We sell remote control animals through toy chains, and our buyers want a predator for next autumn. We need a walking dinosaur: a crouching raptor with open jaws that roars and breathes lit water mist, with its handset.

1. It walks ahead and back on its hind legs, at 100 mm/s or more on hard floors, and can turn round in a hallway 1 m wide.
2. It stands by itself when switched off. A child who holds or forces a driven joint must not break it.
3. One filling of at least 5 ml of tap water. Filling needs no tools, and spills stay away from electrical parts.
4. 50 minutes of mixed play from a built-in 3.7 V rechargeable cell; recharged through USB-C within 2 hours. The cell can be replaced with a screwdriver.
5. Toy within 420 x 200 x 200 mm and 500 g.
6. Handset for small hands: eleven commands with a key each, 2.4 GHz, two AA cells (14.5 x 50.5 mm), within 120 x 70 x 35 mm and 120 g with cells.
7. A child's hand: 50 N down on the back, 12 N sideways on a foot, 10 N down on the tip of the tail.
8. EN 71-1, ASTM F963 and IEC 62115. Screws of cell compartments stay with their doors.
9. 100,000 sets a year, at a factory cost of 9.50 US dollars or less, carton excluded.

We are a toy maker with our own toolroom, plastics and rubber presses, spray and pad printing, sewing room and packing lines. Regular suppliers cover die casting, wire and strip parts, bar turning, plating, circuit assembly, small motors, cells and hardware.

# The design

**What the brief comes down to**

Two of the needs pull against each other: a raptor on its hind legs wants to fall over, and 9.50 dollars buys no balance control. I allow 410 g for the toy, about 4 N. The drives must move that, and must also survive a child who holds them.

**1. Two driven legs and two rolling hands**

A true biped needs several servos and a tilt sensor. Four driven legs need a second set of linkages. A crouching raptor can rest its hands on the floor, so I put a free wheel under each palm, 144 mm apart. It should then stand without power, and one motor walks both legs from one crank, half a turn apart.

**2. Steering at the waist**

One motor per leg would also steer, but the legs would lose their half-turn phase and both feet could lift together. So the second motor bends the body at an upright waist post, 78 mm behind the hand wheels and 74 mm ahead of the ankles' mean position.

- At 35° the hands run on a radius of (78 cos 35° + 74) / sin 35° = 240 mm. With the 87.5 mm half width, the circle is 0.66 m across.
- At 20° it would be 1.04 m, too wide for the hallway.

**3. A long step from a small crank**

A foot fixed straight to a 5 mm crank steps 10 mm. At the speed found below, that is only 36 mm/s. A larger crank needs a larger disc in the thigh.

Instead the 5 mm eccentric drives a leg frame held by a 12.7 mm guide link, and a 28.6 mm drag link swings the shank. The ankle then steps 39 mm and lifts about 12 mm. On the ground its height changes by about 1.2 mm, so weight hardly turns the crank.

The ankle is free. A felt washer, squeezed from 1.5 to about 1.1 mm, keeps the foot's angle in the air.

**4. Two gearboxes from one set of gears**

| | Legs | Waist |
|---|---|---|
| Motor | 130 size, 8,000 rpm, 4.3 mN m stall | 030 size, 4,500 rpm, 1 mN m stall |
| Ratio | 3.4² x 4.4 = 50.9 | 3.4³ x 4.4 = 173 |
| Stall at the output, 90% a stage | 0.16 N m | 0.11 N m |
| Need | dragging all 4 N at friction 0.5: 2 N x 39/π mm = 0.025 N m on average, near 0.04 N m in mid-step | hands scrubbing: 1.6 N x 0.25 x 78 mm = 0.03 N m |

At 0.05 N m the crank turns at 157 x (1 - 0.05/0.16) = 108 rpm. Two steps of 39 mm a turn give 140 mm/s before slip.

One compound gear serves five times, and the clutch, bushes and clips serve both boxes. This is the cost aim at work. The gears are acetal of module 0.5, the compound ones on 2 mm steel pins. The output shafts are 4 mm C45 hexagon bar, on which the clutch dogs need no keys.

**5. Clutches for the child who holds a leg**

A sprung face clutch on each output should slip at 0.06 to 0.10 N m, an estimate still to be tested. At 0.10 N m the last pair of gears carries 0.10 / 0.011 = 9 N, or 9 / (4 x 0.5 x 0.3) = 15 MPa at the tooth root, against acetal's yield near 65 MPa.

**6. Legs that take a sideways push**

12 N at the sole acts on the leg frame, just above the knee, with a lever of about 65 mm. Taken all as bending, a bare ABS plate of 13 x 2.5 mm would see 780 / 13.5 = 58 MPa and yield. So a rim, 9.2 mm high, runs round the eccentric and on toward the knee. Where it ends, the plate is doubled to 4.3 mm, and the stress is about 780 / 33 = 24 MPa. The shank has a rib; below it, just above the ankle, the bare plate sees 12 x 27 / 12.8 = 25 MPa.

**7. A waist that carries the front**

The post is pressed 6.5 mm deep into two acetal arms, whose T heads are trapped in the nose of the leg gearbox. The steering box walks round the post on its bushes. A position sensor on the post's flat finds the middle, and floats in its seat so that it carries no load.

**8. Mist made in the head**

A tank in the body needs a pump and a hose across the moving waist. A heater could scald. So a piezo mesh disc sits behind the throat, fed by a wick from a tank of about 6 ml (540 mm² x 12.4 mm, less wick and lid).

The filler comes up through the crown. Its flange, 11.4 mm across, covers the hole in the skin, so what misses the funnel runs off outside. The tank's lid is welded. A lamp under the nozzle lights the mist.

A leak inside the head would run down the neck to the steering motor. So a 1.2 mm wall closes the head behind the tank. Ahead of it, two slots low in each side of the throat drain into the hollow jaw, and a 3 mm hole in the chin lets the water out. The leads of disc and lamp pass the wall in notches, which silicone sealant fills against water that follows them. The wall's two halves only butt on the middle plane, so a bead of sealant closes that joint too. The sealant isn't in the model yet.

**9. Cell, leads and boards**

- A 500 mAh pack lies behind a belly door, in a pocket 1 mm deeper than the pack, and unplugs there.
- The main board lies above the leg gearbox, with radio, voice, motor bridges, mist drive and charger.
- Nine leads cross the waist close to its axis, with slack. The limbs carry none.
- A sleeve round the crank shaft keeps the cell's leads off it.

**10. The handset**

Two AA cells lie under one board, and one silicone moulding forms all eleven keys. That is cheaper to fit than eleven caps. It measures 105 x 59 x 30.5 mm over the keys.

**Making it**

At 100,000 a year a 10,000-dollar tool costs 10 cents a set, so nearly every own part is moulded.

- *ABS:* skins, leg frames, gearbox housings, tank and handset. It takes fine relief, tapping screws and cement. Body skins part on the middle plane, lean 2.5° for their relief, and have walls near 1.8 mm.
- *Acetal:* gears, bushes, eccentrics, links, waist arms, tail arm and wheels, where things rub or flex.
- *PVC:* teeth and tongue. *PC:* eyes. *Rubber:* soles. *Silicone:* keys, filler plug and disc gasket.
- *C45 hexagon bar:* sawn, turned and grooved; the waist post also gets milled flats.
- *Spring wire:* clutch and tail springs.
- *Bought:* motors, cells, sensor, disc, speaker, switch, socket, pins, clips and screws.

Feet, links and eccentrics are the same left and right, and the waist arms above and below, which saves tools.

**Putting it together**

1. Stack each clutch on its shaft between clips. Close the steering box, then fit its motor, sensor and waist arms.
2. Load the leg gearbox, lay the waist arms in its nose, close it and fit the motor.
3. Build the mist unit, and lay sealant round its leads in the notches of the head's wall, and along the wall's edge. Close the head and chest round the unit, the steering box, the jaw anchor and the upper teeth; screw on the jaw.
4. Close the rear body round gearbox, board, tray, switch, socket and tail arm.
5. Screw on the links, then add frame, shank, eccentric, clip and covers for each leg.
6. Fit the cell and its door; click in arms and tail.
7. Assemble the handset.

For service, the cell comes out after one captive screw. Opening the body takes longer, which I accept: the tail and the right leg with its pressed eccentric come off first. Then the rear halves part after five screws, and those of the head after the jaw and five more. That tears the sealant of the head's wall, which must be laid afresh.

**Check against the brief**

1. Walking: 140 mm/s, ahead or back, and a 0.66 m circle by calculation; slip to be tested. At 3.0 V it is 102 mm/s, so slip above 2% there calls for a longer step.
2. Standing unpowered: to be tested with either foot lifted, once the mass centre is worked out. Forced joints: clutches to be tested. At its stops, 36° to each side, the waist's clutch can't help; the waist arms' strength there must be worked out. The waist clutch's upper limit, 0.10 N m, lies close to its motor's 0.11 N m stall. With the cell nearly empty, at 3.0 V, the motor stalls at 0.11 x 3.0 / 3.7 = 0.09 N m, before such a clutch slips; the controller then cuts it, because the position sensor no longer follows, and its heat with the waist held is to be tested.
3. Water: met, about 6 ml, though the last 1 ml or so lies below the wick. The plug lifts out with a fingernail, without tools. Spill path to be tested; only the head's wall, its sealant and the drains keep a leak inside the head from the steering motor below. Before release for tooling, a tank made to leak, with the toy upright and on its side, must leave that motor and the position sensor behind it dry. The soldered ends of lamp and disc lie ahead of the wall and must be coated.
4. Play: to be tested. 50 minutes allows 0.6 A on average. Walking at rated load takes at least 0.44 A and mist 0.41 A, so both without a pause last 35 minutes at most. After steady walking and 0.04 A for electronics, 0.6 A leaves mist at most 29% of the time, to which the controller must limit it. Charging at about 0.42 A takes 1.2 hours plus the final taper; to be tested. Replaceable cell: met.
5. Size: met with the waist straight, 375 x 175 x 180 mm, and under 390 mm long wherever the tail swings. Bent 35°, it is about 138 + 63 = 201 mm wide over claws and far foot; if the buyer counts that pose, the claws must be shortened. Mass: 410 g estimated, to be weighed.
6. Handset: size and keys met; two cells of 14.5 x 50.5 mm fit, the spring squeezed to 2.6 mm; 90 g estimated, to be weighed; radio to be tested.
7. Hand loads: the leg sections worked above see about 25 MPa, below ABS's yield near 40 MPa, but screws, studs, shells and tail are to be tested under all three.
8. Standards: to be tested. Captive door screws: met, as their 2.3 mm threads can't drop back through the doors' 1.9 mm holes.
9. Cost: not costed; parts, moulding and assembly must be priced against 9.50 dollars before release. The shared gears, single leg motor, common left and right parts and one-piece keys serve it.

design.py (build123d, millimetres) builds the pieces and their assembly, and ends with product, the parts list, where each made piece names the folder of its shop programs. Its other words: bodies: what moves as one, the first standing still; joins: how the copies of a body hold; joints: a tree, each at 0 in the pose drawn; stops: copies that meet at the end of a range; loops: pins that close a linkage; couples: gears, screws, belts and cables; rolls: how it runs on the floor; springs: their two ends; cables: drawn only; order: each copy with the way it comes from, and how far; show: about six seconds of the product at work; along: threaded on before the wire is fixed; beside: lies by the product; yearly: how many are made in a year; spec: the ratings, loads, sizes and flows of such a product; turn: leaves its place by turning; drives: what moves each axis. Part 1 of 4:

FILE: design.py
"""Remote control walking raptor with mist, and its remote."""

import cmath
import math
from bisect import bisect
from functools import cache
from itertools import accumulate

from build123d import *


# Side-view pieces are drawn with X along the toy, Y up and Z toward its left side, the way their moulds open.
SIDE = Plane.XZ.location

# Mouldings
WALL = 1.8
DRAFT, RIB_DRAFT, SKIN_DRAFT = 1, 0.7, 2.5
SHUT_OFF = 3  # the lean of an opening's edges, where the halves of the mould shut on each other
FILLET, RIB_FILLET = 0.75, 0.5  # inside corners between walls, and at the roots of ribs
LEAD_IN = 0.3  # the chamfer on pivots and bores
SCREW, PILOT, SCREW_HOLE, BOSS, WELL = 2.3, 1.85, 2.5, 4.6, 5.2  # 2.3 tapping screws
CAPTIVE_NECK, CAPTIVE_HOLE = (1.6, 3.2), 1.9  # a door screw cuts its way through the door, which then lies on its neck and keeps it (IEC 62115)

# Head
LIP = [(-192, 141.6), (-110, 146.6)]  # the plane of the palate, from front to back
THROAT_X, THROAT_WINDOW = -131.4, (122.5, 144, 12.5)  # the plate's face; the window's bottom, top and half width
NOZZLE_Z, NOZZLE, NOZZLE_DISH, LAMP_Z = 137.5, 9, 12.8, 128.4
EYE_AT, EYE, EYE_OVAL, EYE_SLANT, EYE_SEAT = -129.5 + 161.5j, 11, (1.18, 0.82, 1), 10, 12.5
JAW_AT, JAW_OPEN, JAW_WALL = -162.5 + 99j, 36, 2.2
NOSTRIL = (-177.4, 153.2, 0.8), (-176.8, 154.2, 0.8)
TONGUE_PEGS, PEG = (14, 28), 2.8
JAW_SCREWS, JAW_BOSS, JAW_KEELS = (47, 57), 5.2, (39, 64, 3.2)  # along the jaw; the keels from, to and off the middle
JAW_ANCHOR, GULLET_FLOOR = (42, 7, 2.6), 122.2  # where it begins along the jaw, its half width and thickness; the seat that it lies on
TEETH_BARS, TEETH_HOOKS, HOOK = (-175, -160, -157, -142), ((-175, 1), (-157, 1), (-142, -1)), (1.4, 6, 2.5)  # edges of the gum's two windows; each hook's edge and way; its thickness, width and reach
UPPER_TEETH = [(-183, 1.9, 3.6), (-181, 5.2, 4.6), (-177.5, 7.4, 4.2), (-173.5, 8.5, 5.4), (-169.5, 9.3, 4.4), (-165.5, 10.1, 5.2), (-161.5, 10.9, 3.8), (-157.5, 11.6, 5), (-153.5, 12.3, 5.4), (-149.5, 13, 4), (-146.2, 13.6, 3.6), (-142.8, 14.2, 4.4), (-139.4, 14.8, 4), (-136, 15.4, 3.4)]  # x, y, length
LOWER_TEETH = [(4.9, 1.7, 4.4), (7.2, 4.8, 4.8), (10.4, 6.9, 4.6), (13.7, 8.1, 4.8), (17, 8.9, 4.4), (20.3, 9.6, 5), (23.6, 10.4, 4.8), (26.9, 11.2, 4.6), (30.2, 12, 4.4), (33.5, 12.8, 4.2)]
TOOTH, GUM, UPPER_GUM = 3.1, 1.4, 1.2
DAM, DAM_NOTCHES = -98.6, ((127, 130.6, 4), (146.8, 153.2, 11.3))  # the wall that keeps a leak out of the neck; bottom, top and depth of its notches for the lamp's leads, and in the right half for the mist disc's
DRAINS, DRAIN, CHIN_DRAIN = (-120, -108), (4, 121.8, 127), (7, 3)  # slots in the throat's sides: where each begins, then width, bottom and top; the hole's place along the jaw, and its width

# Mist unit, about the nozzle's axis, from the tank's front face
TANK_X, TANK_LONG, TANK_WALL = -120, 14, 1.6
TANK = [(-5.5, -5.5, 4.5), (5.5, -5.5, 4.5), (3, 29, 4), (-3, 29, 4)]
DISC, GASKET, GASKET_THICK, WICK, MIST_SCREWS = 13.8, 16.4, 3, 5, (-12 + 0j, 12 + 0j)
GASKET_SQUEEZE, GASKET_GROOVE, DISC_THICK = 0.6, 1.4, 0.7
RETAINER_RING, RETAINER_EARS = 4.2, 3  # thicknesses
DIRECTOR = (0.5, 0.35)  # width and height of the ridge that melts in the ultrasonic weld
FILLER_AT, FILLER, NECK, FUNNEL, VENT = 7, 5, 8.6, (7.8, 1.6), 0.7  # in the crown of the head
FILLER_LAND, FILLER_FLANGE, PLUG_CAP = 175.3, (11.4, 1.1), (9, 1)  # the neck's flange covers the hole in the crown; across and thick
TANK_TOP, FILLER_TOP = TANK[2][1] + TANK[2][2], FILLER_LAND + FILLER_FLANGE[1] - NOZZLE_Z

# Chest and arms
CHEST_SCREWS = (-168 + 152j, -90 + 156j, -75 + 116j, -29 + 114j, -18 + 64j)
SHOULDER, SHOULDER_SEAT, SHOULDER_RECESS, ARM_TILT = -36 + 82j, 23.5, 34, 20
ARM_PLUG, ARM_PLUG_LONG, ARM_SOCKET, ARM_BARB = 10, 11.1, 8.8, 0.9
SHOULDER_FLOOR, SOCKET_WALL, ARM_TONGUE = 2.3, 1.5, (3.6, 1.2, 1.1)  # the tongue in the plug's roof: width, thickness and the slit on each side
ARM_PINS = (14 + 21j, 47 + 42j)
WHEEL_X, WHEEL_Y, WHEEL, WHEEL_WIDE, FORK_WIDE, AXLE = -87, 72, 15, 5, 10.6, 2  # the hands span the overall width

# Waist and tail
WAIST_X, WAIST_SWING, WAIST_WINDOW = -9, 35, (70, 112)
BRACKET_WIDE, BRACKET_THICK, BRACKET_Z, NOSE_X = 8, 3.5, (72.4, 103.2), 21.3
BRACKET_EYE, BRACKET_SOCKET, BRACKET_GUSSET = 11, 6.5, (2, 15)  # the gusset's width and reach
TAIL_AT, TAIL_SWING, TAIL_POSE = 110 + 117j, 20, -18
TAIL_BLADE, TAIL_BLADE_HIGH, TAIL_PIN, TAIL_WALLS, TAIL_LEVER = 4.4, 11, 3.6, (15.5, 21), 8
TAIL_ANCHOR, ANCHOR, ANCHOR_END = 79.5 + 118.4j, 2.4, 2.5  # the spring's post, which reaches so far past the seam
TAIL_SPLINE = (1.1, 3.6)  # half height and half width of the rib that carries the tail's weight
TIP_AT, TIP_NECK = 50 + 147.5j, 12
TIP_PIN, TAIL_PINS, TAIL_BOSS = 19 + 146.5j, (27 + 128j, 39 + 143j), 4.4
TIP_SEAM, TIP_TENON = 0.3, 8  # the gap to the root; the width of the tenon, whose eye lies round the root's last boss

# Gearboxes, with Z from the floor of the case
MODULE, PINION, COMPOUND, OUTPUT, SHIFT, BACKLASH = 0.5, 10, 34, 44, 0.35, 0.09
BOX_WALL, BOX_DEEP, HEX, JOURNAL, GEAR_PIN = 1.5, 18, 4, 7.5, 2
GEAR_LEVELS, GEAR_PARTS = (1, 4, 7), (4.6, 2.5, 3.5)  # the foot of each compound gear; its pinion, wheel and hub
GEAR_HUB, GATE_POCKET, BOX_EDGE = 3.8, (1.4, 0.6), 2  # width and depth of the pocket in the hub's end, where the gate's vestige lies; the radius outside the case's floor
FLANGE_AT, OUTPUT_AT, DOG_AT, SPRING_AT, SPRING_FITTED, PINION_AT = 0.2, 1.2, 5.2, 9.7, 7.1, 8.7
OUTPUT_SPAN, GEAR_SPAN = MODULE * (PINION + OUTPUT) / 2, MODULE * (PINION + COMPOUND) / 2
BUSH_END, RIDGE = 2, (1.3, 0.6, 30)  # how far a bush reaches out of the case's room; half width, height and flank of the clutch's ridges
STEER_Z, LEG_BOX_SIDE = 79.2, 20
STEER_SHAFTS = list(accumulate([complex(WAIST_X), -OUTPUT_SPAN, -GEAR_SPAN, -GEAR_SPAN, -GEAR_SPAN]))  # post, three gears, motor
STEER_OUTLINE = [(WAIST_X, 0, 13.6), (STEER_SHAFTS[3].real, 0, 11), (STEER_SHAFTS[4].real, 0, 5.6), (STEER_SHAFTS[3].real, 0, 11)]
STEER_SCREWS = (-20 + 13.4j, -20 - 13.4j, -49.7 + 10.3j)
STEER_RIBS = ((-15, 13.45), (-24.1, 12.8), (-46.6, 11.1))  # x and depth of each rib that cradles it
HEX_PRESS, HEX_SLIDE, PIN_ENDS = HEX - 0.07, HEX + 0.08, (-1.3, 18.9)  # the bores that grip and that slide on a hexagon shaft; the floors of the gear pins' blind holes
LEG_MOTOR, STEER_MOTOR, MOTOR_CAP = (20, 15, 25), (15.5, 12, 18.6), 2  # 130 and 030 cans: across, flats, long
LEG_MOTOR_SHAFT, STEER_MOTOR_SHAFT = 2, 1.5
SENSOR, SENSOR_AT, SENSOR_TAGS, D_SHAFT = (11, 12, 2.1), 21.4, 2.5, (4, 3.5)  # SV01 pattern: body, pitch of its tags, and its D hole, across and over the flat
SENSOR_FLOAT = 0.2  # it rides on the post, and its seat only keeps it from turning, so that the bushes carry the waist

# Leg linkage, as the left leg stands
CRANK, THROW, CRANK_POSE = 56 + 92j, 5, -15
GUIDE_ROOT, GUIDE_TIP, DRAG_ROOT, DRAG_TIP = 62 + 117j, 71 + 108j, 78 + 86j, 101 + 69j
KNEE, ANKLE, ANKLE_HIGH, THIGH_SCREW = 93 + 62j, 84 + 22.5j, 22.4, 65 + 110j
HIP = CRANK + cmath.rect(THROW, math.radians(CRANK_POSE))
LINK_AT, LINK_THICK, FRAME_AT, FRAME_THICK, SHANK_AT, SHANK_THICK, FOOT_AT = 27.2, 2.4, 32.3, 2.5, 35.1, 2.4, 43  # out from the middle
PIVOT, KNEE_PIVOT, KNEE_END, HUB, ECCENTRIC, PLAY = 4.6, 8.4, 44, 8, 20.4, 0.25
FRAME_RIM, SHANK_RIB = (1.7, 9.2), (2.2, 6)  # width and height of what stiffens the leg sideways
FRAME_TRAY = [(53, 98, 2), (70.5, 95, 2), (79, 111, 4), (66, 124, 4), (53, 115, 4)]  # the wall round the thigh screw, on which the cover's ribs stand
LINK_WIDE, LINK_TOP, LINK_GROOVE, LINK_COLLAR = 8, FRAME_AT - 0.4, 2.8, 7  # beyond its eye a link is a deep channel
THIGH_NICK = [(81, 70), (89, 73.5), (86.5, 80), (79, 77)]  # the notch in the cover's lower rear corner
ANKLE_WASHER, WASHER_SEAT = (4.8, 7.2, 1.5), 1.05  # felt, squeezed by a quarter: it drags on the foot, which keeps its angle in the air
LUG, LUG_THICK, ANKLE_ROCK = 8.4, 4.4, (4, 54)  # the foot's lug; the shank's least and greatest lean on it
FOOT_BASE, FOOT_LEVELS, FOOT_RIM = [(-33, 0, 5), (-27, -13, 6), (6, -10.5, 7), (9, 0, 7.5), (6, 10.5, 7), (-27, 13, 6)], (2, 6), 2.8
CLAW = 12
LEG_SHAFTS = list(accumulate([CRANK.conjugate(), *(cmath.rect(span, math.radians(-way)) for span, way in ((OUTPUT_SPAN, 150), (GEAR_SPAN, 250), (GEAR_SPAN, 115)))]))  # crank, two gears, motor; Y is down
LEG_OUTLINE = [(NOSE_X + 2.6, -72.8, 2.6), (CRANK.real, -CRANK.imag, 13.6), (68.5, -100, 3), (52, -109.5, 3), (NOSE_X + 2.6, -107.9, 2.6)]
LEG_SCREWS = (31 - 74.8j, 68.5 - 100j, 52 - 109.5j)
GUARD, GUARD_BORE, GUARD_END = 11.2, 8.2, 22.5  # the lid's sleeve round the crank shaft, which keeps the cell's leads off it (IEC 62115); it ends so far out from the middle
HAUNCH, HAUNCH_OPEN, HAUNCH_PAD = [(46, 100, 5), (80, 123, 7), (66, 122, 13), (50, 120, 8)], [(36, 90), (95, 90), (95, 140), (80, 140), (80, 120), (50, 100), (36, 100)], 26.6

# Inside the rear body
REAR_SCREWS, REAR_EARS = (30 + 129j, 94 + 127j, 14 + 61.5j), (66 + 109.5j, 69 + 79.5j)
EAR_THICK, EAR_FLOOR, EAR_ROOTS = 2.4, 1.4, ((60.5, -102.5, 4.2), (63.5, -85, 5.2))  # the leg gearbox's ears, what the screw's head bears on, and where each ear's pad ends on the lid
BOSS_WEBS = {CHEST_SCREWS[3]: 10, CHEST_SCREWS[4]: -10, REAR_SCREWS[0]: 10, REAR_SCREWS[1]: 10, REAR_SCREWS[2]: -10}  # up or down to the wall
BOARD_AT, BOARD, BOARD_RIBS, BOARD_GRIP = 50 + 115j, (52, 32, 1.2), (-17, 17), (8, 4.5)  # the left ribs reach further in, and hold the board upright while the right half closes
PLUGS = dict(steering=(-22.4, -9.9), wiper=(-22.4, -3.3), mist=(-22.4, 3.3), lamp=(-22.4, 9.4), legs=(-9, 11.8), cell=(3, 11.8), socket=(22.4, 8.5), switch=(22.2, 0), speaker=(22.4, -8.5), aerial=(12.5, -13.5))
WIRE, POWER_WIRE = 0.8, 1  # AWG 30 and 26
CONNECTOR, CONNECTOR_AT = (4.5, 7.9, 10), (20.3, 8.3, 2.6)
SPEAKER_AT, SPEAKER, SPEAKER_SEAT = 84 + 104j, 21, 15.5
GRILLE, GRILLE_SLOT, GRILLE_PITCH = 15, 1.7, 3.1
TRAY_AT, TRAY_SLOPE, TRAY, CELL = 42.3 + 63j, 14, (45.6, 29, 8.5), (37, 25.5, 6.2)  # a 602535 pack with its protection board
CELL_AT, CELL_PAD, TRAY_SCREW, DOOR_THICK, DOOR_TONGUE = -2.5, (20, 12, 1.5), 19.6 + 0j, 1.4, 3.6
SWITCH_AT, SWITCH_SLOPE, SWITCH = 84 + 77.4j, 37, (8.6, 4, 3.8)  # SS12D00 slide switch
SOCKET_AT, SOCKET_SLOPE, SOCKET = 99.3 + 92.8j, 54, (8.9, 3.2)  # USB Type-C receptacle shell, flush with the belly so that a plug's overmould clears the skin
SOCKET_DEEP, SOCKET_FLANGE = 6.2, 2.8  # the depth of a USB Type-C mouth; where the socket's body begins

# Springs, shafts and the shank
CLUTCH_SPRING, TAIL_SPRING = (6.8, 0.8), (3.4, 0.3)  # outside and wire
CRANK_LONG, CRANK_TIP, CRANK_SHOULDER, SHAFT_CHAMFER = 76, 3, 34.8, 0.3  # the round tip passes the eccentric, which stops on the shoulder
POST_FOOT, POST_LONG = BRACKET_Z[0] + BRACKET_THICK - BRACKET_SOCKET, BRACKET_Z[1] - BRACKET_Z[0] - BRACKET_THICK + 2 * BRACKET_SOCKET
POST_SHOULDERS = (BRACKET_SOCKET, STEER_Z + SENSOR_AT - 0.1 - POST_FOOT)  # the hexagon lies between them
CLIP, BUSH_CLIP, CLIP_AT = (2.3, 6, 0.6), (3.2, 7, 0.6), FRAME_AT + FRAME_THICK + 1.5  # DIN 6799: groove, outside, thickness
CLIP_GROOVE = CLIP[2] + 0.05
BUSH_GROOVES = (-BUSH_END - CLIP_GROOVE, BOX_DEEP + BUSH_END)  # where each begins, from the floor of the case
CRANK_GROOVES = [*((CRANK_LONG / 2 + z, CLIP[0]) for z in (-CLIP_AT - CLIP_GROOVE, CLIP_AT)), *((CRANK_LONG / 2 - LEG_BOX_SIDE + z, BUSH_CLIP[0]) for z in BUSH_GROOVES)]
POST_GROOVES = [(STEER_Z - POST_FOOT + z, BUSH_CLIP[0]) for z in BUSH_GROOVES]
THIGH_BOSS, SHANK_LONG, SHANK_POSE = FRAME_AT + FRAME_THICK + FRAME_RIM[1], abs(ANKLE - KNEE), math.degrees(cmath.phase(ANKLE - KNEE)) + 90
TAIL_SPRING_FITTED = 19.3

REMOTE = [(19, 29.5), (24, 26.5), (40, 26.5), (51.5, 17), (52.5, -6), (50.5, -8.5), (49.5, -20), (42, -29.5), (25, -29.5), (16, -21.5)]
REMOTE_PAD = [(25, 23.5), (39, 24.5), (49.8, 16.2), (50.5, -5), (36, -15.5), (22, -12), (16, -6), (15.5, 13)]
REMOTE_LEVELS = (15, 18.4, 26.5)  # seam, underside of the board, face
REMOTE_BELLY = (4, 0.6)  # where the side of the bottom shell begins, and how far in
REMOTE_SCREWS = (-17.5 + 21.5j, 17.5 + 21.5j, -38 - 20j, 38 - 20j)
REMOTE_BOARD = [(47, -18), (47, 15), (38, 23), (22, 23), (18, 26), (-18, 26), (-22, 23), (-38, 23), (-47, 15), (-47, -18), (-41, -25), (-27, -25), (-19, -18), (19, -18), (27, -25), (41, -25)]
MAT = [(48.5, -8), (48.5, 15), (39, 21.5), (22, 21.5), (14, 14), (10, 11), (-10, 11), (-14, 14), (-22, 21.5), (-39, 21.5), (-48.5, 15), (-48.5, -8), (-37, -14.5), (-24, -14.5), (-20, -16.5), (20, -16.5), (24, -14.5), (37, -14.5)]
MAT_THICK, MAT_RIB, MAT_RIBS = 0.9, (1, 3), ((32.5, 4.5), (11, 2), (19, -12))  # ribs of the top shell, also mirrored, pinch the mat on the board
KEYS = [  # centre, then the circles that the outline is wrapped round; caps and mat are one moulding
    ((-32, 14), (-3.4, -1.2, 3), (3.4, -1.2, 3), (2.4, 1.6, 3), (-2.4, 1.6, 3)),
    ((-42, 3.5), (-0.6, -2, 3.6), (1.2, -1.4, 3.2), (0.4, 2.6, 3.4)),
    ((-23, 3.5), (-2, -3.4, 2.4), (1.6, -0.4, 3.2), (1.2, 2.8, 2.6), (-2, 2.8, 2.6)),
    ((-32, -6), (-2.6, -1.8, 3), (2.6, -1.8, 3), (0, 2.2, 3)),
    ((0, 2.5), (0, -3, 3.6), (3, 2.6, 3), (-3, 2.6, 3)),
    ((-9, -8), (-1, -0.6, 3.7), (1.2, -0.6, 3.6), (0, 1, 3.4)),
    ((9.5, -8.5), (-1.6, -0.4, 3.6), (1.8, -1, 3.4), (0, 1, 3.6)),
    ((25, 12), (-1.2, -0.6, 4.2), (1.6, -0.4, 4), (0.2, 1.4, 3.8)),
    ((39.5, 13), (-2, -0.8, 3.4), (2, -0.2, 3.6), (0.8, 1.2, 3.2)),
    ((25.5, -3), (-2.4, 0, 3.4), (2.8, -2.2, 2.8), (1.8, 1.8, 3.4)),
    ((41, -1.5), (-2.2, -2, 2.8), (2.4, -1.6, 2.8), (2, 2.2, 2.6), (-1.6, 2.2, 2.6)),
]
CRACKS = [[(-16.5, 25.5), (-14.5, 20.5), (-9.5, 17), (-6.5, 14)], [(5.5, 14), (9, 17), (13, 14)], [(22, -13.5), (24.5, -18), (28, -21), (34.5, -25.5)], [(11, 19), (14.5, 24)], [(-13.5, -15), (-12.5, -17.5)], [(-1.5, -8), (0.5, -12), (-2, -14.5)], [(-7, 21.5), (-3, 22.5), (3, 21.5), (6, 23)]]
CHIPS = [[(-45, -13), (-36.5, -18), (-36, -23), (-41, -24), (-45.5, -19)], [(-28.5, -16.5), (-18, -12.5), (-18, -17), (-25, -23.5), (-28.5, -22)], [(-13.5, 25.5), (-11, 20), (-5, 16.5), (-8.5, 23.5)], [(11.5, 18), (14, 15.5), (21, 23), (15.5, 24)], [(37, -18), (45, -12.5), (45.5, -19), (39, -24)]]  # shallow facets knocked out of the stone
SIGNAL_AT, SIGNAL = 14.3j, 2  # the hole over the lamp that shows a command going out
BAY, BAY_SCREWS, CELL_PITCH, KEY_SWITCH = (-27.8, 27.8, -14.4, 15.4), (-33.4 + 0.5j, 33.4 + 0.5j), 14.8, 2.1  # for two AA cells
BAY_ROOF, CELL_AXIS = REMOTE_LEVELS[1] - 1.6, 9.4
BAY_END, BAY_MIDDLE = BAY[1] - BAY_ROOF * math.tan(math.radians(RIB_DRAFT)), (BAY[2] + BAY[3]) / 2
CONTACT, CONTACT_GROOVE, BUTTON, COIL = (10, 0.3), (1, 1.1), 1.5, 2.8  # a plate's width and thickness; its groove's width and depth; the heights of the button and the squeezed spring
TAB, TAB_AT, TAB_HOLE = 1.4, 3.45, 1.5  # the tabs pass through plated holes, and are soldered from above before the key mat goes on
CONTACT_TABS = [(BAY_END - CONTACT[1] / 2, BAY_MIDDLE + side * CELL_PITCH / 2 - TAB_AT) for side in (1, -1)]
DOOR_SCREW_SUNK, DOOR_CUP = 2, 7.2
DOOR_REACH, NAIL_NOTCH = 10.5, (8, 0.8)  # past the bay; a notch at each end of the door's recess takes a fingernail, and the vestige of the door's gate
# Skins. A row is a section: its two ends on the parting (x, y, x, y), its height, how full it is at either end
# (2 an ellipse, 5 nearly square), where between the ends it is highest, and its depth below the parting if that differs.
# A swell is a ridge or hollow: from (x, y), to (x, y), half width, height.
CHEST_ROWS = [
    (-186, 140.5, -186, 154.5, 10, 4.5, 2.1, 0.3),  # nose
    (-176, 141, -176, 159, 12.3, 5, 2.1, 0.26),
    (-162, 142, -162, 164, 14.8, 5, 2.1, 0.22),
    (-148, 143, -147, 170, 17.2, 5, 2.2, 0.22),
    (-134, 144, -131, 175.5, 19.5, 5, 2.6, 0.22),  # eye
    (-121, 145, -113, 176.5, 21.5, 5, 2.6, 0.24),
    (-111, 145, -94, 172.5, 22, 4, 2.4, 0.3),
    (-105, 142.5, -77, 164.5, 21.5, 3, 2.2, 0.38),  # nape
    (-101, 136, -65, 152, 20.5, 2.4, 2.1, 0.45),
    (-97, 125, -56, 138, 19.5, 2.1, 2, 0.5),
    (-89, 112, -48, 127.5, 19.5, 2, 2, 0.5),  # neck
    (-79, 98, -41, 123, 21, 2.1, 2, 0.5),
    (-71, 84, -34, 121.5, 24, 2.3, 2, 0.47),
    (-61, 69, -28, 121.5, 26, 2.8, 2.1, 0.44),  # shoulder
    (-44, 58.5, -22, 122.5, 27.5, 3.1, 2.1, 0.43),
    (-26, 56.5, -16, 123.5, 29, 2.6, 2.2, 0.47),
    (-9, 56.5, -9, 124, 29.5, 2.2, 2.2, 0.5),  # waist
    (5, 56.5, 5, 124, 29.5, 2.2, 2.2, 0.5),
    (20.5, 56.5, 20.5, 124, 29.5, 2.2, 2.2, 0.5),
]
CHEST_SWELLS = [
    (-134, 171.5, -122, 173, 3.8, 4.4),  # brow
    (-122, 172, -108, 167, 3, 1.6),
    (-142, 165, -135, 168.5, 2, 1.8),  # eyelid
    (-168, 159, -144, 168, 2.8, 2.2),  # ridge of the snout
    (-144, 169, -142.5, 169.5, 1.8, 2),  # horn before the brow
    (-179, 154, -172, 157, 3.6, 1.6),  # nostril mound
    (-176, 153.5, -174.5, 154, 1.6, -2),  # nostril
    (-160, 154, -147, 159, 4.2, -1.8),  # hollow before the eye
    (-137, 160.5, -122, 161.5, 4.5, -1.8),  # eye socket
    (-140, 153.5, -106, 155, 2.6, 1.6),  # cheek bone
    (-182, 144, -108, 148.5, 1.8, 0.8),  # lip
    (-113, 162, -103, 160, 3.6, -1.4),  # temple
    (-104, 171, -90, 164, 2.6, 1.2),
    (-78, 138, -58, 106, 7, 1.2),  # neck muscle
    *((x, y, x + 1, y - 1, 1.7, 1.1) for x, y in ((-88, 168), (-81.5, 164.5), (-75.5, 160), (-70.5, 155), (-66, 149.5), (-62, 143.5), (-58, 137.5))),  # scutes down the nape
]
GULLET_ROWS = [(-133.5, 119, -133.5, 156, 15.8, 4, 5, 0.5), (-120, 119.5, -120, 157, 17.5, 3.4, 5, 0.55), (-105, 120, -105, 158, 18.6, 2.6, 4, 0.6), (-92, 124, -92, 158, 15, 2.2, 3, 0.62)]
JAW_ROWS = [(x, -w, x, w, 2.8, 2.7, 2.7, 0.5, deep) for x, w, deep in [(0, 10, 8.5), (13, 12.8, 12), (26, 15.8, 11.5), (39, 19, 16.5), (53, 21.3, 22.5), (66, 22.8, 25), (76, 23, 22.5), (88, 22, 17)]]
TONGUE_ROWS = [(x, -w, x, w, high, 2.4, 2.4, 0.5) for x, w, high in [(7, 4.4, 3.4), (16, 6.5, 5.5), (26, 9, 8.5), (35.3, 10.8, 10.5)]]
REAR_ROWS = [
    (1, 54.5, 1, 126.5, 31.8, 2.2, 2.2, 0.5),
    (20, 54.5, 20, 133, 31.8, 2.3, 2.2, 0.48),
    (39, 58, 39, 139.5, 31, 2.7, 2.3, 0.47),
    (56, 63.5, 56, 141.5, 26.6, 3.4, 2.7, 0.47),
    (74, 71, 74, 139, 25.8, 3.1, 2.9, 0.5),
    (92, 84, 92, 136, 22.5, 2.5, 2.5, 0.5),
    (110, 102.5, 110, 131.5, 13.8, 2, 2, 0.5),  # ball of the tail joint
    (117, 102.5, 117, 131.5, 13.8, 2, 2, 0.5),
    (123.8, 102.5, 123.8, 131.5, 13.8, 2, 2, 0.5),
]
THIGH_ROWS = [(45, 136, 93, 136, 24, 2.4, 2.4, 0.48), (42, 116, 96, 116, 26.5, 2.5, 2.4, 0.46), (41, 100, 97, 101, 27, 2.6, 2.4, 0.45), (45, 85, 95, 90, 25.5, 2.6, 2.4, 0.46), (52, 72, 91, 81.5, 23, 2.7, 2.6, 0.48), (60, 62, 87, 74.5, 19.5, 2.9, 2.8, 0.5)]
KNEE_ROWS = [(61.5, 61, 86.5, 72.6, 19.5, 3, 3, 0.5), (69, 54.5, 92, 74, 22.5, 3, 3, 0.5), (79, 49.5, 100, 76.5, 24.5, 3.2, 3, 0.5), (91, 47, 108, 74.5, 25, 3.2, 3, 0.48), (103, 46, 114, 67, 24, 3, 3, 0.48)]
SHANK_ROWS = [(-7.2, -8, 7.2, -8, 13.8, 3.6, 3.6, 0.5), (-7, -25, 7, -25, 13.6, 3.6, 3.6, 0.5), (-6.6, -47.6, 6.6, -47.6, 13.4, 4, 4, 0.5)]
ARM_ROWS = [  # forward along the arm, and out from the shoulder seam
    (16.2, 0, -16.2, 0, 16.2, 2, 2, 0.5),
    (16.1, 4.5, -15, 5.5, 16, 2, 2, 0.5),
    (18, 10, -10, 15, 15.5, 2, 2, 0.5),  # shoulder muscle
    (23, 15.5, 0.5, 25.5, 14.8, 2, 2, 0.5),
    (29.5, 20.5, 13.5, 37.5, 13, 2, 2, 0.5),  # elbow
    (38.5, 26, 28, 45, 10.8, 2, 2, 0.5),
    (48, 32.5, 41, 50.5, 9, 2.1, 2.1, 0.5),
    (58, 37.5, 54, 56, 8, 2.3, 2.3, 0.5),  # wrist
    (69, 38, 66, 59, 7.8, 2.6, 2.6, 0.5),
    (85, 38, 82, 60.5, 7, 2.6, 2.6, 0.5),  # knuckles
]
FINGERS = [  # centre line (x, y), half width and half thickness
    [(67, 44, 4, 4), (78, 36.5, 4.8, 4.4), (89, 31, 4.5, 4.3), (101, 28.5, 2.8, 3.2)],
    [(69, 48.5, 4, 4), (84, 48.5, 4.9, 4.4), (96, 48.5, 4.7, 4.4), (108, 48.5, 2.8, 3.2)],
    [(66, 52.5, 4, 4), (80, 57, 4.8, 4.4), (94, 59.3, 4.6, 4.4), (108, 60.5, 2.8, 3.2)],
]
TAIL_ROWS = [(5, 100.5, 5, 133.5, 15.8, 2, 2, 0.5), (18, 103.5, 13, 134.5, 14.6, 2, 2, 0.5), (30, 113.5, 20, 139, 12.8, 2, 2, 0.5), (39, 127.5, 28, 148, 11, 2, 2, 0.5), (45, 135.5, 39, 155, 9.9, 2, 2, 0.5), (50, 138, 50, 157, 9.5, 2, 2, 0.5)]
TIP_ROWS = [(0, 138, 0, 157, 9.4, 2, 2, 0.5), (11, 139.5, 12, 156.5, 8.5, 2, 2, 0.5), (23, 138, 26, 152, 7.2, 2, 2, 0.5), (36.5, 134, 39.5, 144, 5.4, 2, 2, 0.5)]
TOES = [  # centre line (x, y) from the ankle, half width and height; the outer two are also mirrored
    [(15, 0, 11, 10.5), (0, 0, 12, 10.5), (-14, 0, 9.5, 12), (-27, 0, 6.6, 10.6), (-35, 0, 4.2, 5.8), (-46, 0, 1.8, 2)],
    [(-4, 5.5, 5.5, 7.5), (-14, 10, 6.6, 12.2), (-23, 12.6, 6.4, 11.8), (-30, 14.4, 4.2, 6), (-38, 16, 1.8, 2)],
    [(13, 3, 5, 8.5), (8, 10, 6, 11.4), (2, 14.5, 4.6, 5.8), (-5, 19, 1.8, 2)],
]


def xy(p):
    return (p.real, p.imag) if isinstance(p, complex) else tuple(p[:2])


def polar(length, degrees):
    return cmath.rect(length, math.radians(degrees))


def angle(way):
    return math.degrees(cmath.phase(way))


def at(p, z=0, turn=0):
    """The place at plan point p and height z, turned about Z."""
    return Pos(*xy(p), z) * Rot(0, 0, turn)


def slope(height, draft):
    return abs(height) * math.tan(math.radians(draft))


def post(p, z0, z1, d, draft=RIB_DRAFT):
    """A boss, pin or hole along Z: d across at z1, and wider toward z0 by the draft."""
    plane = Plane((*xy(p), z0), x_dir=(1, 0, 0), z_dir=(0, 0, z1 - z0))
    return Solid.make_cone(d / 2 + slope(z1 - z0, draft), d / 2, abs(z1 - z0), plane) if draft else Solid.make_cylinder(d / 2, abs(z1 - z0), plane)


def spun(p, *profile):
    """A half section (radius, z) revolved about the upright through p."""
    section = Wire.make_polygon([(r, 0, z) for r, z in ((0, profile[0][1]), *profile, (0, profile[-1][1]))])
    return at(p) * Solid.revolve(Face(section), 360, Axis.Z)


def stud(p, root, tip, d, draft=RIB_DRAFT):
    """A pivot or peg, d across at its chamfered tip."""
    return spun(p, (d / 2 + slope(tip - root, draft), root), (d / 2, tip - math.copysign(LEAD_IN, tip - root)), (d / 2 - LEAD_IN, tip))


def bore(p, mouth, end, d, draft=0):
    """A hole with a chamfered mouth, d across at its end."""
    wide = d / 2 + slope(end - mouth, draft)
    return spun(p, (wide + LEAD_IN, mouth), (wide, mouth + math.copysign(LEAD_IN, end - mouth)), (d / 2, end))


def pilot(p, mouth, end):
    """The hole for a tapping screw, which comes in at the height mouth."""
    return bore(p, mouth, end, PILOT - 2 * slope(end - mouth, RIB_DRAFT), RIB_DRAFT)


def door_pilot(p, mouth, end):
    """The hole for a captive screw, relieved as far as its neck reaches."""
    relief = mouth + math.copysign(CAPTIVE_NECK[1] - DOOR_THICK, end - mouth)
    return post(p, mouth, relief, SCREW_HOLE, 0) + pilot(p, relief, end)


def rod(a, b, d):
    return Solid.make_cylinder(d / 2, math.dist(a, b), Plane(a, z_dir=Vector(b) - Vector(a)))


def ring(corners, z, grow):
    """A closed outline at height z, grown outward. Corners are (x, y) for a sharp outline, or circles (x, y, radius) that it is wrapped round."""
    if sum(a[0] * b[1] - a[1] * b[0] for a, b in zip(corners, [*corners[1:], corners[0]])) < -1e-6:
        corners = corners[::-1]
    centres, count = [complex(*c[:2]) for c in corners], len(corners)
    ways = [centres[(k + 1) % count] - centres[k] for k in range(count)]
    point = lambda p: Vector(*xy(p), z)
    if len(corners[0]) == 2:
        out = [-1j * w / abs(w) for w in ways]
        return Wire.make_polygon([point(c + grow * (out[k] + out[k - 1]) / (1 + (out[k] / out[k - 1]).real)) for k, c in enumerate(centres)])
    radii = [c[2] + grow for c in corners]
    out = [w / abs(w) * cmath.rect(1, -math.acos((radii[k] - radii[(k + 1) % count]) / abs(w))) for k, w in enumerate(ways)]
    edges = []
    for k, (c, r) in enumerate(zip(centres, radii)):
        middle = out[k - 1] * cmath.rect(1, cmath.phase(out[k] / out[k - 1]) % math.tau / 2)
        edges.append(Edge.make_three_point_arc(*(point(c + r * n) for n in (out[k - 1], middle, out[k]))))
        edges.append(Edge.make_line(point(c + r * out[k]), point(centres[(k + 1) % count] + radii[(k + 1) % count] * out[k])))
    return Wire(edges)


def tiers(corners, *levels):
    """A solid through one outline at several levels (z, grown by)."""
    return Solid.make_loft([ring(corners, z, grow) for z, grow in levels], ruled=True)


def slab(corners, z0, z1, draft=DRAFT, grow=0):
    """An outline at z0, extruded to z1 and narrowing that way by the draft."""
    if not draft:
        return Solid.extrude(Face(ring(corners, z0, grow)), (0, 0, z1 - z0))
    return tiers(corners, (z0, grow), (z1, grow - slope(z1 - z0, draft)))


def edges_at(shape, z):
    return ShapeList(edge for edge in shape.edges() if all(abs((edge @ t).Z - z) < 1e-4 for t in (0, 0.5, 1)))


def eased(solid, z, radius=FILLET):
    """A solid, or a room that is to be cut, with its edges at the height z rounded."""
    return solid.fillet(radius, edges_at(solid, z))


def rounded(room, radius=FILLET):
    """A room that is to be cut, with all of its edges rounded."""
    return room.fillet(radius, room.edges())


def root_edges(room, above):
    """Where ribs, bosses and end walls meet the curved side of a shell's room, as far as they lie over the height above."""
    return ShapeList(edge for edge in room.faces().sort_by(SortBy.AREA)[-1].edges() if (edge @ 0.5).Z > above)


def box(x0, x1, y0, y1):
    return [(x0, y0), (x1, y0), (x1, y1), (x0, y1)]


def rounded_box(x0, x1, y0, y1, r):
    return [(x, y, r) for x, y in box(x0 + r, x1 - r, y0 + r, y1 - r)]


def hex_bore(flats, mouth, end):
    """A hexagon hole with a chamfered mouth."""
    corners = [xy(polar(flats / math.sqrt(3), 60 * k)) for k in range(6)]
    return tiers(corners, (mouth, LEAD_IN), (mouth + math.copysign(LEAD_IN, end - mouth), 0), (end, 0))


def rib(x0, x1, y0, y1, tip):
    """A rib that stands on the inside of a shell and reaches down to the height tip."""
    return slab(box(x0, x1, y0, y1), tip, 36, -RIB_DRAFT)


def blend(v, a, b):
    """Rises smoothly from 0 at a to 1 at b."""
    t = min(max((v - a) / (b - a), 0), 1)
    return t * t * (3 - 2 * t)


def folds(s, t, pitch):
    """Folds of skin across a limb, -1 in a crease to 0 on a crest; s runs along the limb and t round it."""
    phase = s / pitch + 0.5 * math.sin(t / 11 + s / 17) + 0.3 * math.sin(t / 5.3 - s / 7) + 0.2 * math.sin(s / 3.1)
    return -(0.5 + 0.5 * math.cos(2 * math.pi * phase)) ** 1.6 * (0.75 + 0.25 * math.sin(t / 6 + s / 2.3))


def scales(s, t, pitch):
    """Pebbled scales in staggered rows, -1 between them to 0 on top."""
    u, v = s / pitch, t / pitch
    near = sorted(math.hypot(u - i - 0.2 * math.sin(i * 12.9 + j * 7.3), v - j - i % 2 / 2 - 0.25 * math.sin(i * 4.7 + j * 11.1)) for i in range(round(u) - 1, round(u) + 2) for j in range(round(v) - 2, round(v) + 2))
    return blend(near[1] - near[0], 0, 0.45) - 1


def course(rows):
    """A smooth run through the rows: the row at any distance, and the whole length."""
    rows = [(*r, r[4])[:9] for r in rows]
    steps = [(math.dist(a[:2], b[:2]) + math.dist(a[2:4], b[2:4])) / 2 for a, b in zip(rows, rows[1:])]
    marks = [0, *accumulate(steps)]
    rates = [[(v - u) / h for u, v in zip(a, b)] for a, b, h in zip(rows, rows[1:], steps)]
    slopes = [rates[0], *([(p + q) / 2 if p and q else 0 for p, q in zip(a, b)] for a, b in zip(rates, rates[1:])), rates[-1]]

    def row(s):
        k = min(max(bisect(marks, s) - 1, 0), len(steps) - 1)
        t, h = (s - marks[k]) / steps[k], steps[k]
        return [(1 + 2 * t) * (1 - t) ** 2 * a + t * (1 - t) ** 2 * h * p + t * t * (3 - 2 * t) * b + t * t * (t - 1) * h * q for a, b, p, q in zip(rows[k], rows[k + 1], slopes[k], slopes[k + 1])]

    return row, marks[-1]


def swelling(p, swells):
    """How far the swells lift the skin at the plan point p."""
    total = 0
    for x0, y0, x1, y1, width, height in swells:
        a, d = complex(x0, y0), complex(x1 - x0, y1 - y0)
        total += height * math.exp(-(abs(p - a - d * min(max(((p - a) / d).real, 0), 1)) / width) ** 2)
    return total


def arch(a, b, high, fullness, peak, count, lift, past):
    """One section from a to b as (plan point, height), evenly spaced and leaning in from both ends by the draft."""
    width, lean, fine = abs(b - a), math.tan(math.radians(SKIN_DRAFT)), []
    for k in range(81):
        turn, side = math.pi * (k / 80 - 0.8 * math.sin(k * math.pi / 20) / (4 * math.pi)), k > 40
        rise, half = abs(math.sin(turn)) ** (2 / fullness[side]) * (0 < k < 80), width * (1 - peak if side else peak)
        fine.append(complex(width * peak + (1 if side else -1) * (half - min(lean * high, half / 2) * rise) * abs(math.cos(turn)) ** (2 / fullness[side]), high * rise))
    run = [0, *accumulate(abs(q - p) for p, q in zip(fine, fine[1:]))]
    spots = [(min(bisect(run, t := run[-1] * k / count), 80) - 1, t) for k in range(count + 1)]
    even = [fine[i] + (fine[i + 1] - fine[i]) * (t - run[i]) / (run[i + 1] - run[i]) for i, t in spots]
    outward = [-1, *(1j * (q - p) / abs(q - p) for p, q in zip(even, even[2:])), 1]
    points = [p + n * lift(a + (b - a) * p.real / width, t if past else min(t, run[-1] - t)) for p, n, (_, t) in zip(even, outward, spots)]
    for k in range(1, count // 2):
        for i, way in ((k, 1), (count - k, -1)):
            least = points[i - way].real * way + lean / 2 * abs(points[i].imag - points[i - way].imag)
            points[i] = complex(way * max(points[i].real * way, least), points[i].imag)
    points[0], points[-1] = points[0] - past * (1j + lean), points[-1] - past * (1j - lean)
    return [(a + (b - a) * p.real / width, p.imag) for p in points]


def sculpt(rows, wall=0, ends=(0, 0), swells=(), grain=None, warp=None, side=1, past=1, step=3, count=24, lean=DRAFT):
    """A smooth solid through the rows. side: 1 what lies above the parting, -1 below, 0 both; a room reaches past it.
    ends: the depth of the dome at each end, 0 for a flat wall, None for an open end. wall: the room inside (negative: a clearance round it).
    grain(s, t, p): fine relief. warp(p): the height of a curved parting. lean: the draft of flat and open ends."""
    row, length = course(rows)
    first, last = (-1 * bool(wall) if depth is None else wall for depth in ends)
    deep = [depth - wall if depth else 0 for depth in ends]
    tips = [[d * (1 - math.cos(0.14 + k * 1.43 / n)) for k in range(n)] if (n := d and max(6, round(1.4 * d / step))) else [] for d in deep]
    start, stop = first + deep[0], length - last - deep[1]
    spans = max(round((stop - start) / step), 2)
    places = [*(first + v for v in tips[0]), *(start + (stop - start) * k / spans for k in range(spans + 1)), *(length - last - v for v in tips[1][::-1])]
    places = sorted([*places, *(end + way * (stop - start) / spans / 3 for end, way, d in ((start, 1, deep[0]), (stop, -1, deep[1])) if not d)])
    wires, height = [], warp or (lambda p: 0)
    for s in places:
        r, ahead = row(s), row(s + 0.5)
        a, b, da, db = complex(*r[:2]), complex(*r[2:4]), complex(*ahead[:2]) - complex(*r[:2]), complex(*ahead[2:4]) - complex(*r[2:4])
        across, top = (b - a) / abs(b - a), a + (b - a) * r[7]
        slant = math.hypot(1, abs(height(top + 1) - height(top) + 1j * (height(top + 1j) - height(top))) + abs(ahead[4] - r[4]))
        a, b = (p + way * across * wall * min(abs(d) / max(abs((d / across).imag), 1e-6), 1.6) for p, d, way in ((a, da, 1), (b, db, -1)))
        f = min(math.sqrt(1 - max(1 - v / d, 0) ** 2) if d else 1 for v, d in ((s - first, deep[0]), (length - last - s, deep[1])))
        peak, a, b = abs(top - a) / abs(b - a), top + (a - top) * f, top + (b - top) * f
        lift = lambda p, t: f * f * (min(v := swelling(p, swells), 0.55 * v if wall > 0 else v) + (grain(s, t, p) * blend(s, 0.5, 3) * blend(length - s, 0.5, 3) if grain else 0))
        tilt = 1j * across * math.copysign(slope(1, lean), ((da + db) / across).imag) * ((not ends[0]) * (1 - blend(s - first, 0, 6)) - (not ends[1]) * (1 - blend(length - last - s, 0, 6))) * abs(side)
        edges = []
        for way in [side] if side else [1, -1]:
            high = (r[4 if way > 0 else 8] - wall * slant) * f
            points = [Vector(*xy(p + tilt * (z + way * height(p))), way * z + height(p)) for p, z in arch(a, b, high, r[5:7], peak, count, lift, past * abs(side))][::way]
            edges.append(Edge.make_bspline(points, [0] * 4 + list(range(1, count - 2)) + [count - 2] * 4, 3))
        wires.append(Wire(edges + [Edge.make_line(points[-1], points[0])] * abs(side)))
    solid = Solid.make_loft(wires)
    return solid if warp or not side else solid - slab(box(-250, 250, -100, 250), -bool(wall) * (past - 1), -20, 0)


def digit(line):
    """Rows of a finger or toe from its centre line: (x, y, half width) and, if it differs, the height."""
    centres = [complex(*p[:2]) for p in line]
    ways = [centres[min(k + 1, len(line) - 1)] - centres[max(k - 1, 0)] for k in range(len(line))]
    edges = [(c - 1j * w / abs(w) * p[2], c + 1j * w / abs(w) * p[2], p[-1]) for c, w, p in zip(centres, ways, line)]
    return [(a.real, a.imag, b.real, b.imag, high, 2.1, 2.1, 0.5) for a, b, high in edges]


def chest_grain(s, t, p):
    """Scales on the head, folds on the neck and chest; the waist ball is plain."""
    head = 1 - blend(s, 98, 116)
    return (0.5 * head * scales(s, t, 3.8) + (1 - head) * (0.8 - 0.3 * blend(s, 165, 185)) * folds(s + 8 * blend(t, 10, 55), t, 5.2)) * (1 - blend(p.real, -9, -3))


def arm_parting(p):
    """The arm drops from the shoulder to the elbow, levels out to the knuckles and curls down at the claws."""
    return -24 * blend(p.imag, 0, 34) + 5.5 * blend(p.real, 38, 88) - 0.018 * max(p.real - 81, 0) ** 2


def tip_parting(p):
    """The tail's tip curls to the left."""
    return 0.0125 * max(p.real, 0) ** 2


# Places of the pieces that are drawn in frames of their own
JAW = Pos(JAW_AT.real, 0, JAW_AT.imag) * Rot(0, -JAW_OPEN, 0)
PALATE = Pos(0, 0, LIP[0][1] - LIP[0][0] * (LIP[1][1] - LIP[0][1]) / (LIP[1][0] - LIP[0][0])) * Rot(0, -angle(complex(*LIP[1]) - complex(*LIP[0])), 0)
MIST = Plane((TANK_X, 0, NOZZLE_Z), x_dir=(0, -1, 0), z_dir=(-1, 0, 0)).location
CROWN = Pos(TANK_X + FILLER_AT, FILLER_LAND, 0) * Rot(-90, 0, 0)  # in the side view, with Z up the filler
FILLER_AXIS = Pos(0, FILLER_TOP, -FILLER_AT) * Rot(-90, 0, 0)  # in the mist unit, with Z = 0 at the filler's mouth
STEER_BOX = Pos(0, 0, STEER_Z)
LEG_BOX = Plane((0, -LEG_BOX_SIDE, 0), x_dir=(1, 0, 0), z_dir=(0, 1, 0)).location
TAIL = Pos(TAIL_AT.real, 0, 0) * Rot(0, 0, TAIL_POSE) * SIDE
TAIL_TIP = TAIL * Pos(TIP_AT.real + TIP_SEAM, 0, 0)
BELLY = Pos(TRAY_AT.real, 0, TRAY_AT.imag) * Rot(0, -TRAY_SLOPE, 0) * Pos(0, 0, DOOR_THICK)
LEFT_ARM = Pos(SHOULDER.real, -SHOULDER_SEAT - 0.3, SHOULDER.imag) * Rot(0, -ARM_TILT, 0) * Rot(0, 0, 180)
RIGHT_ARM = Pos(SHOULDER.real, SHOULDER_SEAT + 0.3, SHOULDER.imag) * Rot(0, -ARM_TILT, 0) * Rot(0, 0, 180)


def screw_bosses(points, right, tip=0):
    """What stands inside a half for its screws: slim bosses on the left, the tubes of the screw wells on the right."""
    webs = [rib(p.real - 1.2, p.real + 1.2, p.imag, p.imag + BOSS_WEBS[p], 2) for p in points if p in BOSS_WEBS]
    return [post(p, 36, tip, WELL + 2.4 if right else BOSS) for p in points] + webs


def screw_holes(points, right, tip=0, spigot=True):
    """The pilot holes on the left; on the right the wells, the holes and the sockets for the bosses' ends."""
    if not right:
        return [pilot(p, tip - 0.9 * spigot, tip + 7) for p in points]
    wells = [hole for p in points for hole in (post(p, 40, tip + 2.8, WELL), post(p, tip - 1, tip + 3, SCREW_HOLE, 0))]
    return wells + [bore(p, 0, 1, BOSS + 0.15) for p in points if spigot]


def swing_window(axis, heights, swing, half_width):
    """The window in a ball through which a bar swings; its sides are the bar's stops."""
    lean, high = math.radians(swing), 40
    start = axis - half_width / math.sin(lean)
    return Solid.make_loft([ring(box(start + z / math.tan(lean), axis + 90, heights[0] + slope(z, SHUT_OFF), heights[1] - slope(z, SHUT_OFF)), z, 0) for z in (-1, high)], ruled=True) & slab(box(axis + 3, axis + 40, 0, 200), -2, high, 0)


def seam_hole(p, way, reach, d):
    """Half of a round hole in the seam, through the plan point p along the angle way."""
    return rod((*xy(p - polar(reach, way)), 0), (*xy(p + polar(reach, way)), 0), d)


def eye_bore(foot, size):
    ovals = [Pos(0, 0, z) * Wire.make_ellipse(*(k * size / 2 + slope(z - foot, RIB_DRAFT) for k in EYE_OVAL[:2])) for z in (foot, 30)]
    return at(EYE_AT, 0, EYE_SLANT) * Solid.make_loft(ovals)


@cache
def chest_skin():
    palate = [*LIP, (LIP[1][0], 130), (LIP[0][0], 130)]
    with BuildPart() as skin:
        add(sculpt(CHEST_ROWS, ends=(8, 29.5), swells=CHEST_SWELLS, grain=chest_grain, step=1.05, count=50))
        add(slab(palate, -2, 30, -DRAFT), mode=Mode.SUBTRACT)
        add(sculpt(GULLET_ROWS, grain=lambda s, t, p: 0.3 * (math.cos(s * math.tau / 3.8) - 1), step=0.8, count=14))  # ribbed web at the corner of the mouth
        add(post(SHOULDER, 36, SHOULDER_SEAT, SHOULDER_RECESS, DRAFT), mode=Mode.SUBTRACT)
        add(CROWN * post((0, 0), -2, 0.5, FILLER_FLANGE[0] + 0.2, 0) & slab(box(-150, 0, 160, 190), 0, 10, 0))  # carries the filler's land where the nape falls away
        add(slab(NOSTRIL, 5, 16, -2), mode=Mode.SUBTRACT)
    return skin.part

@cache
def chest_room():
    palate = [*LIP, (LIP[1][0], 130), (LIP[0][0], 130)]
    tank_front, tank_back, filler = TANK_X - 0.2, TANK_X + TANK_LONG + TANK_WALL + 0.2, TANK_X + FILLER_AT
    with BuildPart() as cradles:
        for x, depth in STEER_RIBS:
            add(rib(x, x + 1.2, 69, 104, 7.5) - slab(box(x - 2, x + 3, STEER_Z - BOX_WALL - 0.2, STEER_Z + BOX_DEEP + BOX_WALL + 0.2), depth, 0, -DRAFT))
        add(rib(tank_front - 2, tank_back + 2, 150, 151.2, 5) - slab(box(tank_front, tank_back, 145, 155), 9.2, 0, -DRAFT))
        anchor_way = slab(box(TANK_X, tank_back, 110, GULLET_FLOOR + JAW_ANCHOR[2] + 0.2), JAW_ANCHOR[1] + 0.3, 0, -DRAFT)
        add(rib(TANK_X + 8, TANK_X + 9.2, 118, 133, 3).cut(slab(box(TANK_X, tank_back, NOZZLE_Z - 10.2, 140), 10.3, 0, -DRAFT), anchor_way))
        add(rib(TANK_X + 4, TANK_X + 5.2, NOZZLE_Z + 2.6, 150.5, 10.2))  # over the tank's boss, which it holds down
    with BuildPart() as room:
        add(sculpt(CHEST_ROWS, WALL, ends=(8, 29.5), swells=CHEST_SWELLS, past=2, step=2.6, count=30))
        add(slab(palate, -3, 30, -DRAFT, WALL), mode=Mode.SUBTRACT)
        fillet(root_edges(room.part, 5), RIB_FILLET)
        add(sculpt(GULLET_ROWS, WALL, past=2, count=14))
        add(post(SHOULDER, 36, SHOULDER_SEAT - SHOULDER_FLOOR, SHOULDER_RECESS + 2 * WALL, DRAFT), mode=Mode.SUBTRACT)
        add(at(SHOULDER, 0, ARM_TILT) * rib(*[k * (ARM_PLUG / 2 + SOCKET_WALL) for k in (-1, 1, -1, 1)], SHOULDER_SEAT - ARM_SOCKET), mode=Mode.SUBTRACT)  # socket of the arm
        fillet(room.faces().filter_by(Plane.XY).filter_by_position(Axis.Z, SHOULDER_SEAT - SHOULDER_FLOOR - 0.1, SHOULDER_SEAT)[0].inner_wires()[0].edges(), RIB_FILLET)
        add([eye_bore(EYE_SEAT, EYE + 3.4), *cradles.part.solids()], mode=Mode.SUBTRACT)
        add(rib(THROAT_X + 2.6, -102, 110, GULLET_FLOOR - slope(JAW_ANCHOR[1] + 3, RIB_DRAFT), -3), mode=Mode.SUBTRACT)  # seat of the jaw anchor
        add(rib(filler - 7.6, filler + 7.6, FILLER_LAND - 1.5, 185, -3), mode=Mode.SUBTRACT)  # under the filler's flange
        add(rib(NOSTRIL[0][0] - 2, NOSTRIL[1][0] + 2, NOSTRIL[0][1] - 2, 165, 3.6), mode=Mode.SUBTRACT)
    return room.part


def in_jaw(x, z):
    """The height in the jaw's frame, so far along the jaw, of what lies z above the floor."""
    return (z - JAW_AT.imag - polar(x, JAW_OPEN).imag) / polar(1, JAW_OPEN).real


def jaw_joint(x):
    """Where a boss of the jaw anchor ends, and the jaw bears on it."""
    return round(in_jaw(x, GULLET_ROWS[1][1] - 1.4), 1)


def hook_post(edge, way):
    return sorted((edge, edge - way * HOOK[0]))


def chest_notches():
    """The openings in the chest's seam."""
    low, high, half = THROAT_WINDOW
    neck, flange = NECK / 2 + 0.08, FILLER_FLANGE[0] / 2 + 0.3
    palate = at(complex(0, PALATE.position.Z), 0, angle(complex(*LIP[1]) - complex(*LIP[0])))
    return [
        swing_window(WAIST_X, WAIST_WINDOW, WAIST_SWING + 1, BRACKET_WIDE / 2),
        slab(box(THROAT_X - 4, THROAT_X + 1, low, high), -1, half, SHUT_OFF),
        CROWN * spun((0, 0), (neck, -3), (neck, -0.08), (flange, 0), (flange + 0.4, 5)),
        *[palate * slab(box(*hook_post(*hook), -1, 3), HOOK[1] / 2 + 0.1, -1, -SHUT_OFF, 0.1) for hook in TEETH_HOOKS],
        *[seam_hole(JAW_AT + polar(1, JAW_OPEN) * complex(x, in_jaw(x, GULLET_FLOOR - 1.3)), JAW_OPEN + 90, 4.6, JAW_BOSS + 0.3) for x in JAW_SCREWS],
    ]


def arm_socket():
    square, end = box(*[k * ARM_PLUG / 2 for k in (-1, 1, -1, 1)]), SHOULDER_SEAT - ARM_SOCKET - 0.5
    return at(SHOULDER, 0, ARM_TILT) * tiers(square, (SHOULDER_SEAT + 0.4, 1), (SHOULDER_SEAT - 0.6, -slope(1.6, RIB_DRAFT)), (end, -slope(SHOULDER_SEAT + 1 - end, RIB_DRAFT)))


def chest_half(right):
    motor = STEER_SHAFTS[-1].real
    keeper = rib(motor - 0.6, motor + 0.6, STEER_Z + BOX_DEEP + BOX_WALL + STEER_MOTOR[2] + MOTOR_CAP + 0.25, 140, 1)  # over the steering motor
    with BuildPart() as room:
        add(chest_room().cut(*screw_bosses(CHEST_SCREWS, right, -3)))
        fillet(root_edges(room.part, 0).filter_by_position(Axis.X, -85, WAIST_X), RIB_FILLET)  # behind the head
        add(rib(DAM, DAM + 1.2, 110, 185, -3).cut(*[slab(box(DAM - 2, DAM + 3, low, high), deep, -4, -DRAFT) for low, high, deep in DAM_NOTCHES[: 2 if right else 1]]), mode=Mode.SUBTRACT)
        if not right:
            add(keeper, mode=Mode.SUBTRACT)
    with BuildPart() as half:
        add(chest_skin())
        add(room.part, mode=Mode.SUBTRACT)
        if not right:
            add([stud(p, 0, -0.9, BOSS, 0) for p in CHEST_SCREWS])
        add([*screw_holes(CHEST_SCREWS, right), *chest_notches(), arm_socket(), eye_bore(EYE_SEAT - 1, EYE + 0.1)], mode=Mode.SUBTRACT)
        add([slab(box(x, x + DRAIN[0], *DRAIN[1:]), 9, 30, -DRAFT) for x in DRAINS], mode=Mode.SUBTRACT)  # a leak runs out into the jaw
        if right:
            mirror(about=Plane.XY, mode=Mode.REPLACE)
    return half.part


def make_chest_left():
    return chest_half(False)


def make_chest_right():
    return chest_half(True)


def jaw_room(wall):
    return sculpt([(*r[:4], r[8], *r[5:8]) for r in JAW_ROWS], wall, ends=(8, 12), past=4.2, count=20).mirror(Plane.XY)


def jaw_grain(s, t, p):
    """Scales, and a ribbed lip along the edge."""
    return 0.35 * scales(s, t, 3.8) * blend(t, 3, 5) + (0.6 + 0.15 * math.cos(s * math.tau / 3.5)) * (1 - blend(t, 2, 4.5))


def make_jaw():
    """A trough whose cheeks lie beside the neck; two screws draw its sleeves and keels against the gullet."""
    gullet, clearance, neck = (JAW.inverse() * SIDE * part for part in (*(sculpt(GULLET_ROWS, -gap, side=0, count=14) for gap in (0.03, 0.3)), sculpt(CHEST_ROWS[4:12], -0.3, swells=CHEST_SWELLS, side=0, count=30)))
    first, last, off = JAW_KEELS
    with BuildPart() as room:
        add(jaw_room(JAW_WALL))
        add([post((x, 0), -30, -GUM, PEG + 2.2) for x in TONGUE_PEGS], mode=Mode.SUBTRACT)
    with BuildPart() as keels:
        add([slab(box(first, last, y - 0.6, y + 0.6), -1, -30, -0.5) for y in (-off, off)])
        add([post((x, 0), -30, jaw_joint(x) + 6, JAW_BOSS + 2.6) for x in JAW_SCREWS])
        add(jaw_room(JAW_WALL - 0.8), mode=Mode.INTERSECT)
        add(gullet, mode=Mode.SUBTRACT)
    with BuildPart() as jaw:
        add(sculpt(JAW_ROWS, ends=(8, 12), side=0, grain=jaw_grain, step=1.15, count=42))
        for part in (clearance, neck, room.part):
            add(part, mode=Mode.SUBTRACT)
        add(keels.part)
        for x in JAW_SCREWS:
            add([post((x, 0), 0, jaw_joint(x), JAW_BOSS + 0.15), post((x, 0), -30, jaw_joint(x) - 1.6, WELL - 0.3), post((x, 0), -30, 0, SCREW_HOLE, 0)], mode=Mode.SUBTRACT)
        add([post((x, 0), 0, -GUM - 5, PEG) for x in TONGUE_PEGS], mode=Mode.SUBTRACT)
        add(post((CHIN_DRAIN[0], 0), -30, -4, CHIN_DRAIN[1]), mode=Mode.SUBTRACT)  # lets water out at the lowest point
    return jaw.part


def make_jaw_anchor():
    """Trapped on the floor of the gullet; its bosses reach out through the seam and take the jaw's screws."""
    first, half, thick = JAW_ANCHOR
    outline = [(first + 2, 2 - half, 2), (JAW_SCREWS[1], 0, JAW_BOSS / 2 + 1.5), (first + 2, half - 2, 2)]
    level = lambda z0, z1: JAW.inverse() * slab(box(-150, -80, -30, 30), z0, z1, 0)
    with BuildPart() as anchor:
        add(slab(outline, in_jaw(first, GULLET_FLOOR + thick) + 1, -25, RIB_DRAFT) & level(GULLET_FLOOR, 140))
        add([stud((x, 0), jaw_joint(x) + 12, jaw_joint(x), JAW_BOSS) for x in JAW_SCREWS])
        add(level(GULLET_FLOOR + thick, 150), mode=Mode.SUBTRACT)
        add([pilot((x, 0), jaw_joint(x), jaw_joint(x) + 10) for x in JAW_SCREWS], mode=Mode.SUBTRACT)
    return anchor.part


def fang(x, y, z, length, way, blunt=0):
    """A tooth with a flat on its tip."""
    with BuildPart() as tooth:
        with BuildSketch(Plane.XZ):
            with BuildLine():
                Polyline((0, way * length), (0, 0), (TOOTH / 2, 0))
                ThreePointArc((TOOTH / 2, 0), (TOOTH * 0.39 + blunt / 3, way * length * 0.5), (0.55 + blunt, way * (length - 0.4)))
                Polyline((0.55 + blunt, way * (length - 0.4)), (0.25 + blunt, way * length), (0, way * length))
            make_face()
        revolve()
    return Pos(x, y, z) * tooth.part


def gum_line(teeth, grow):
    """The outline round a row of teeth and its mirror image."""
    side = [teeth[k][:2] for k in (0, 1, 2, 4, len(teeth) // 2 + 1, -1)]
    return ring([*side, *((x, -y) for x, y in side[::-1])], 0, grow)


def under_hooks():
    """What lies under each hook's lip, in a window of the gum."""
    return [slab(box(*sorted((edge, edge + way * (HOOK[2] + 0.3))), -HOOK[1] / 2 - 0.3, HOOK[1] / 2 + 0.3), -2, WALL + 0.15, 0) for edge, way in TEETH_HOOKS]
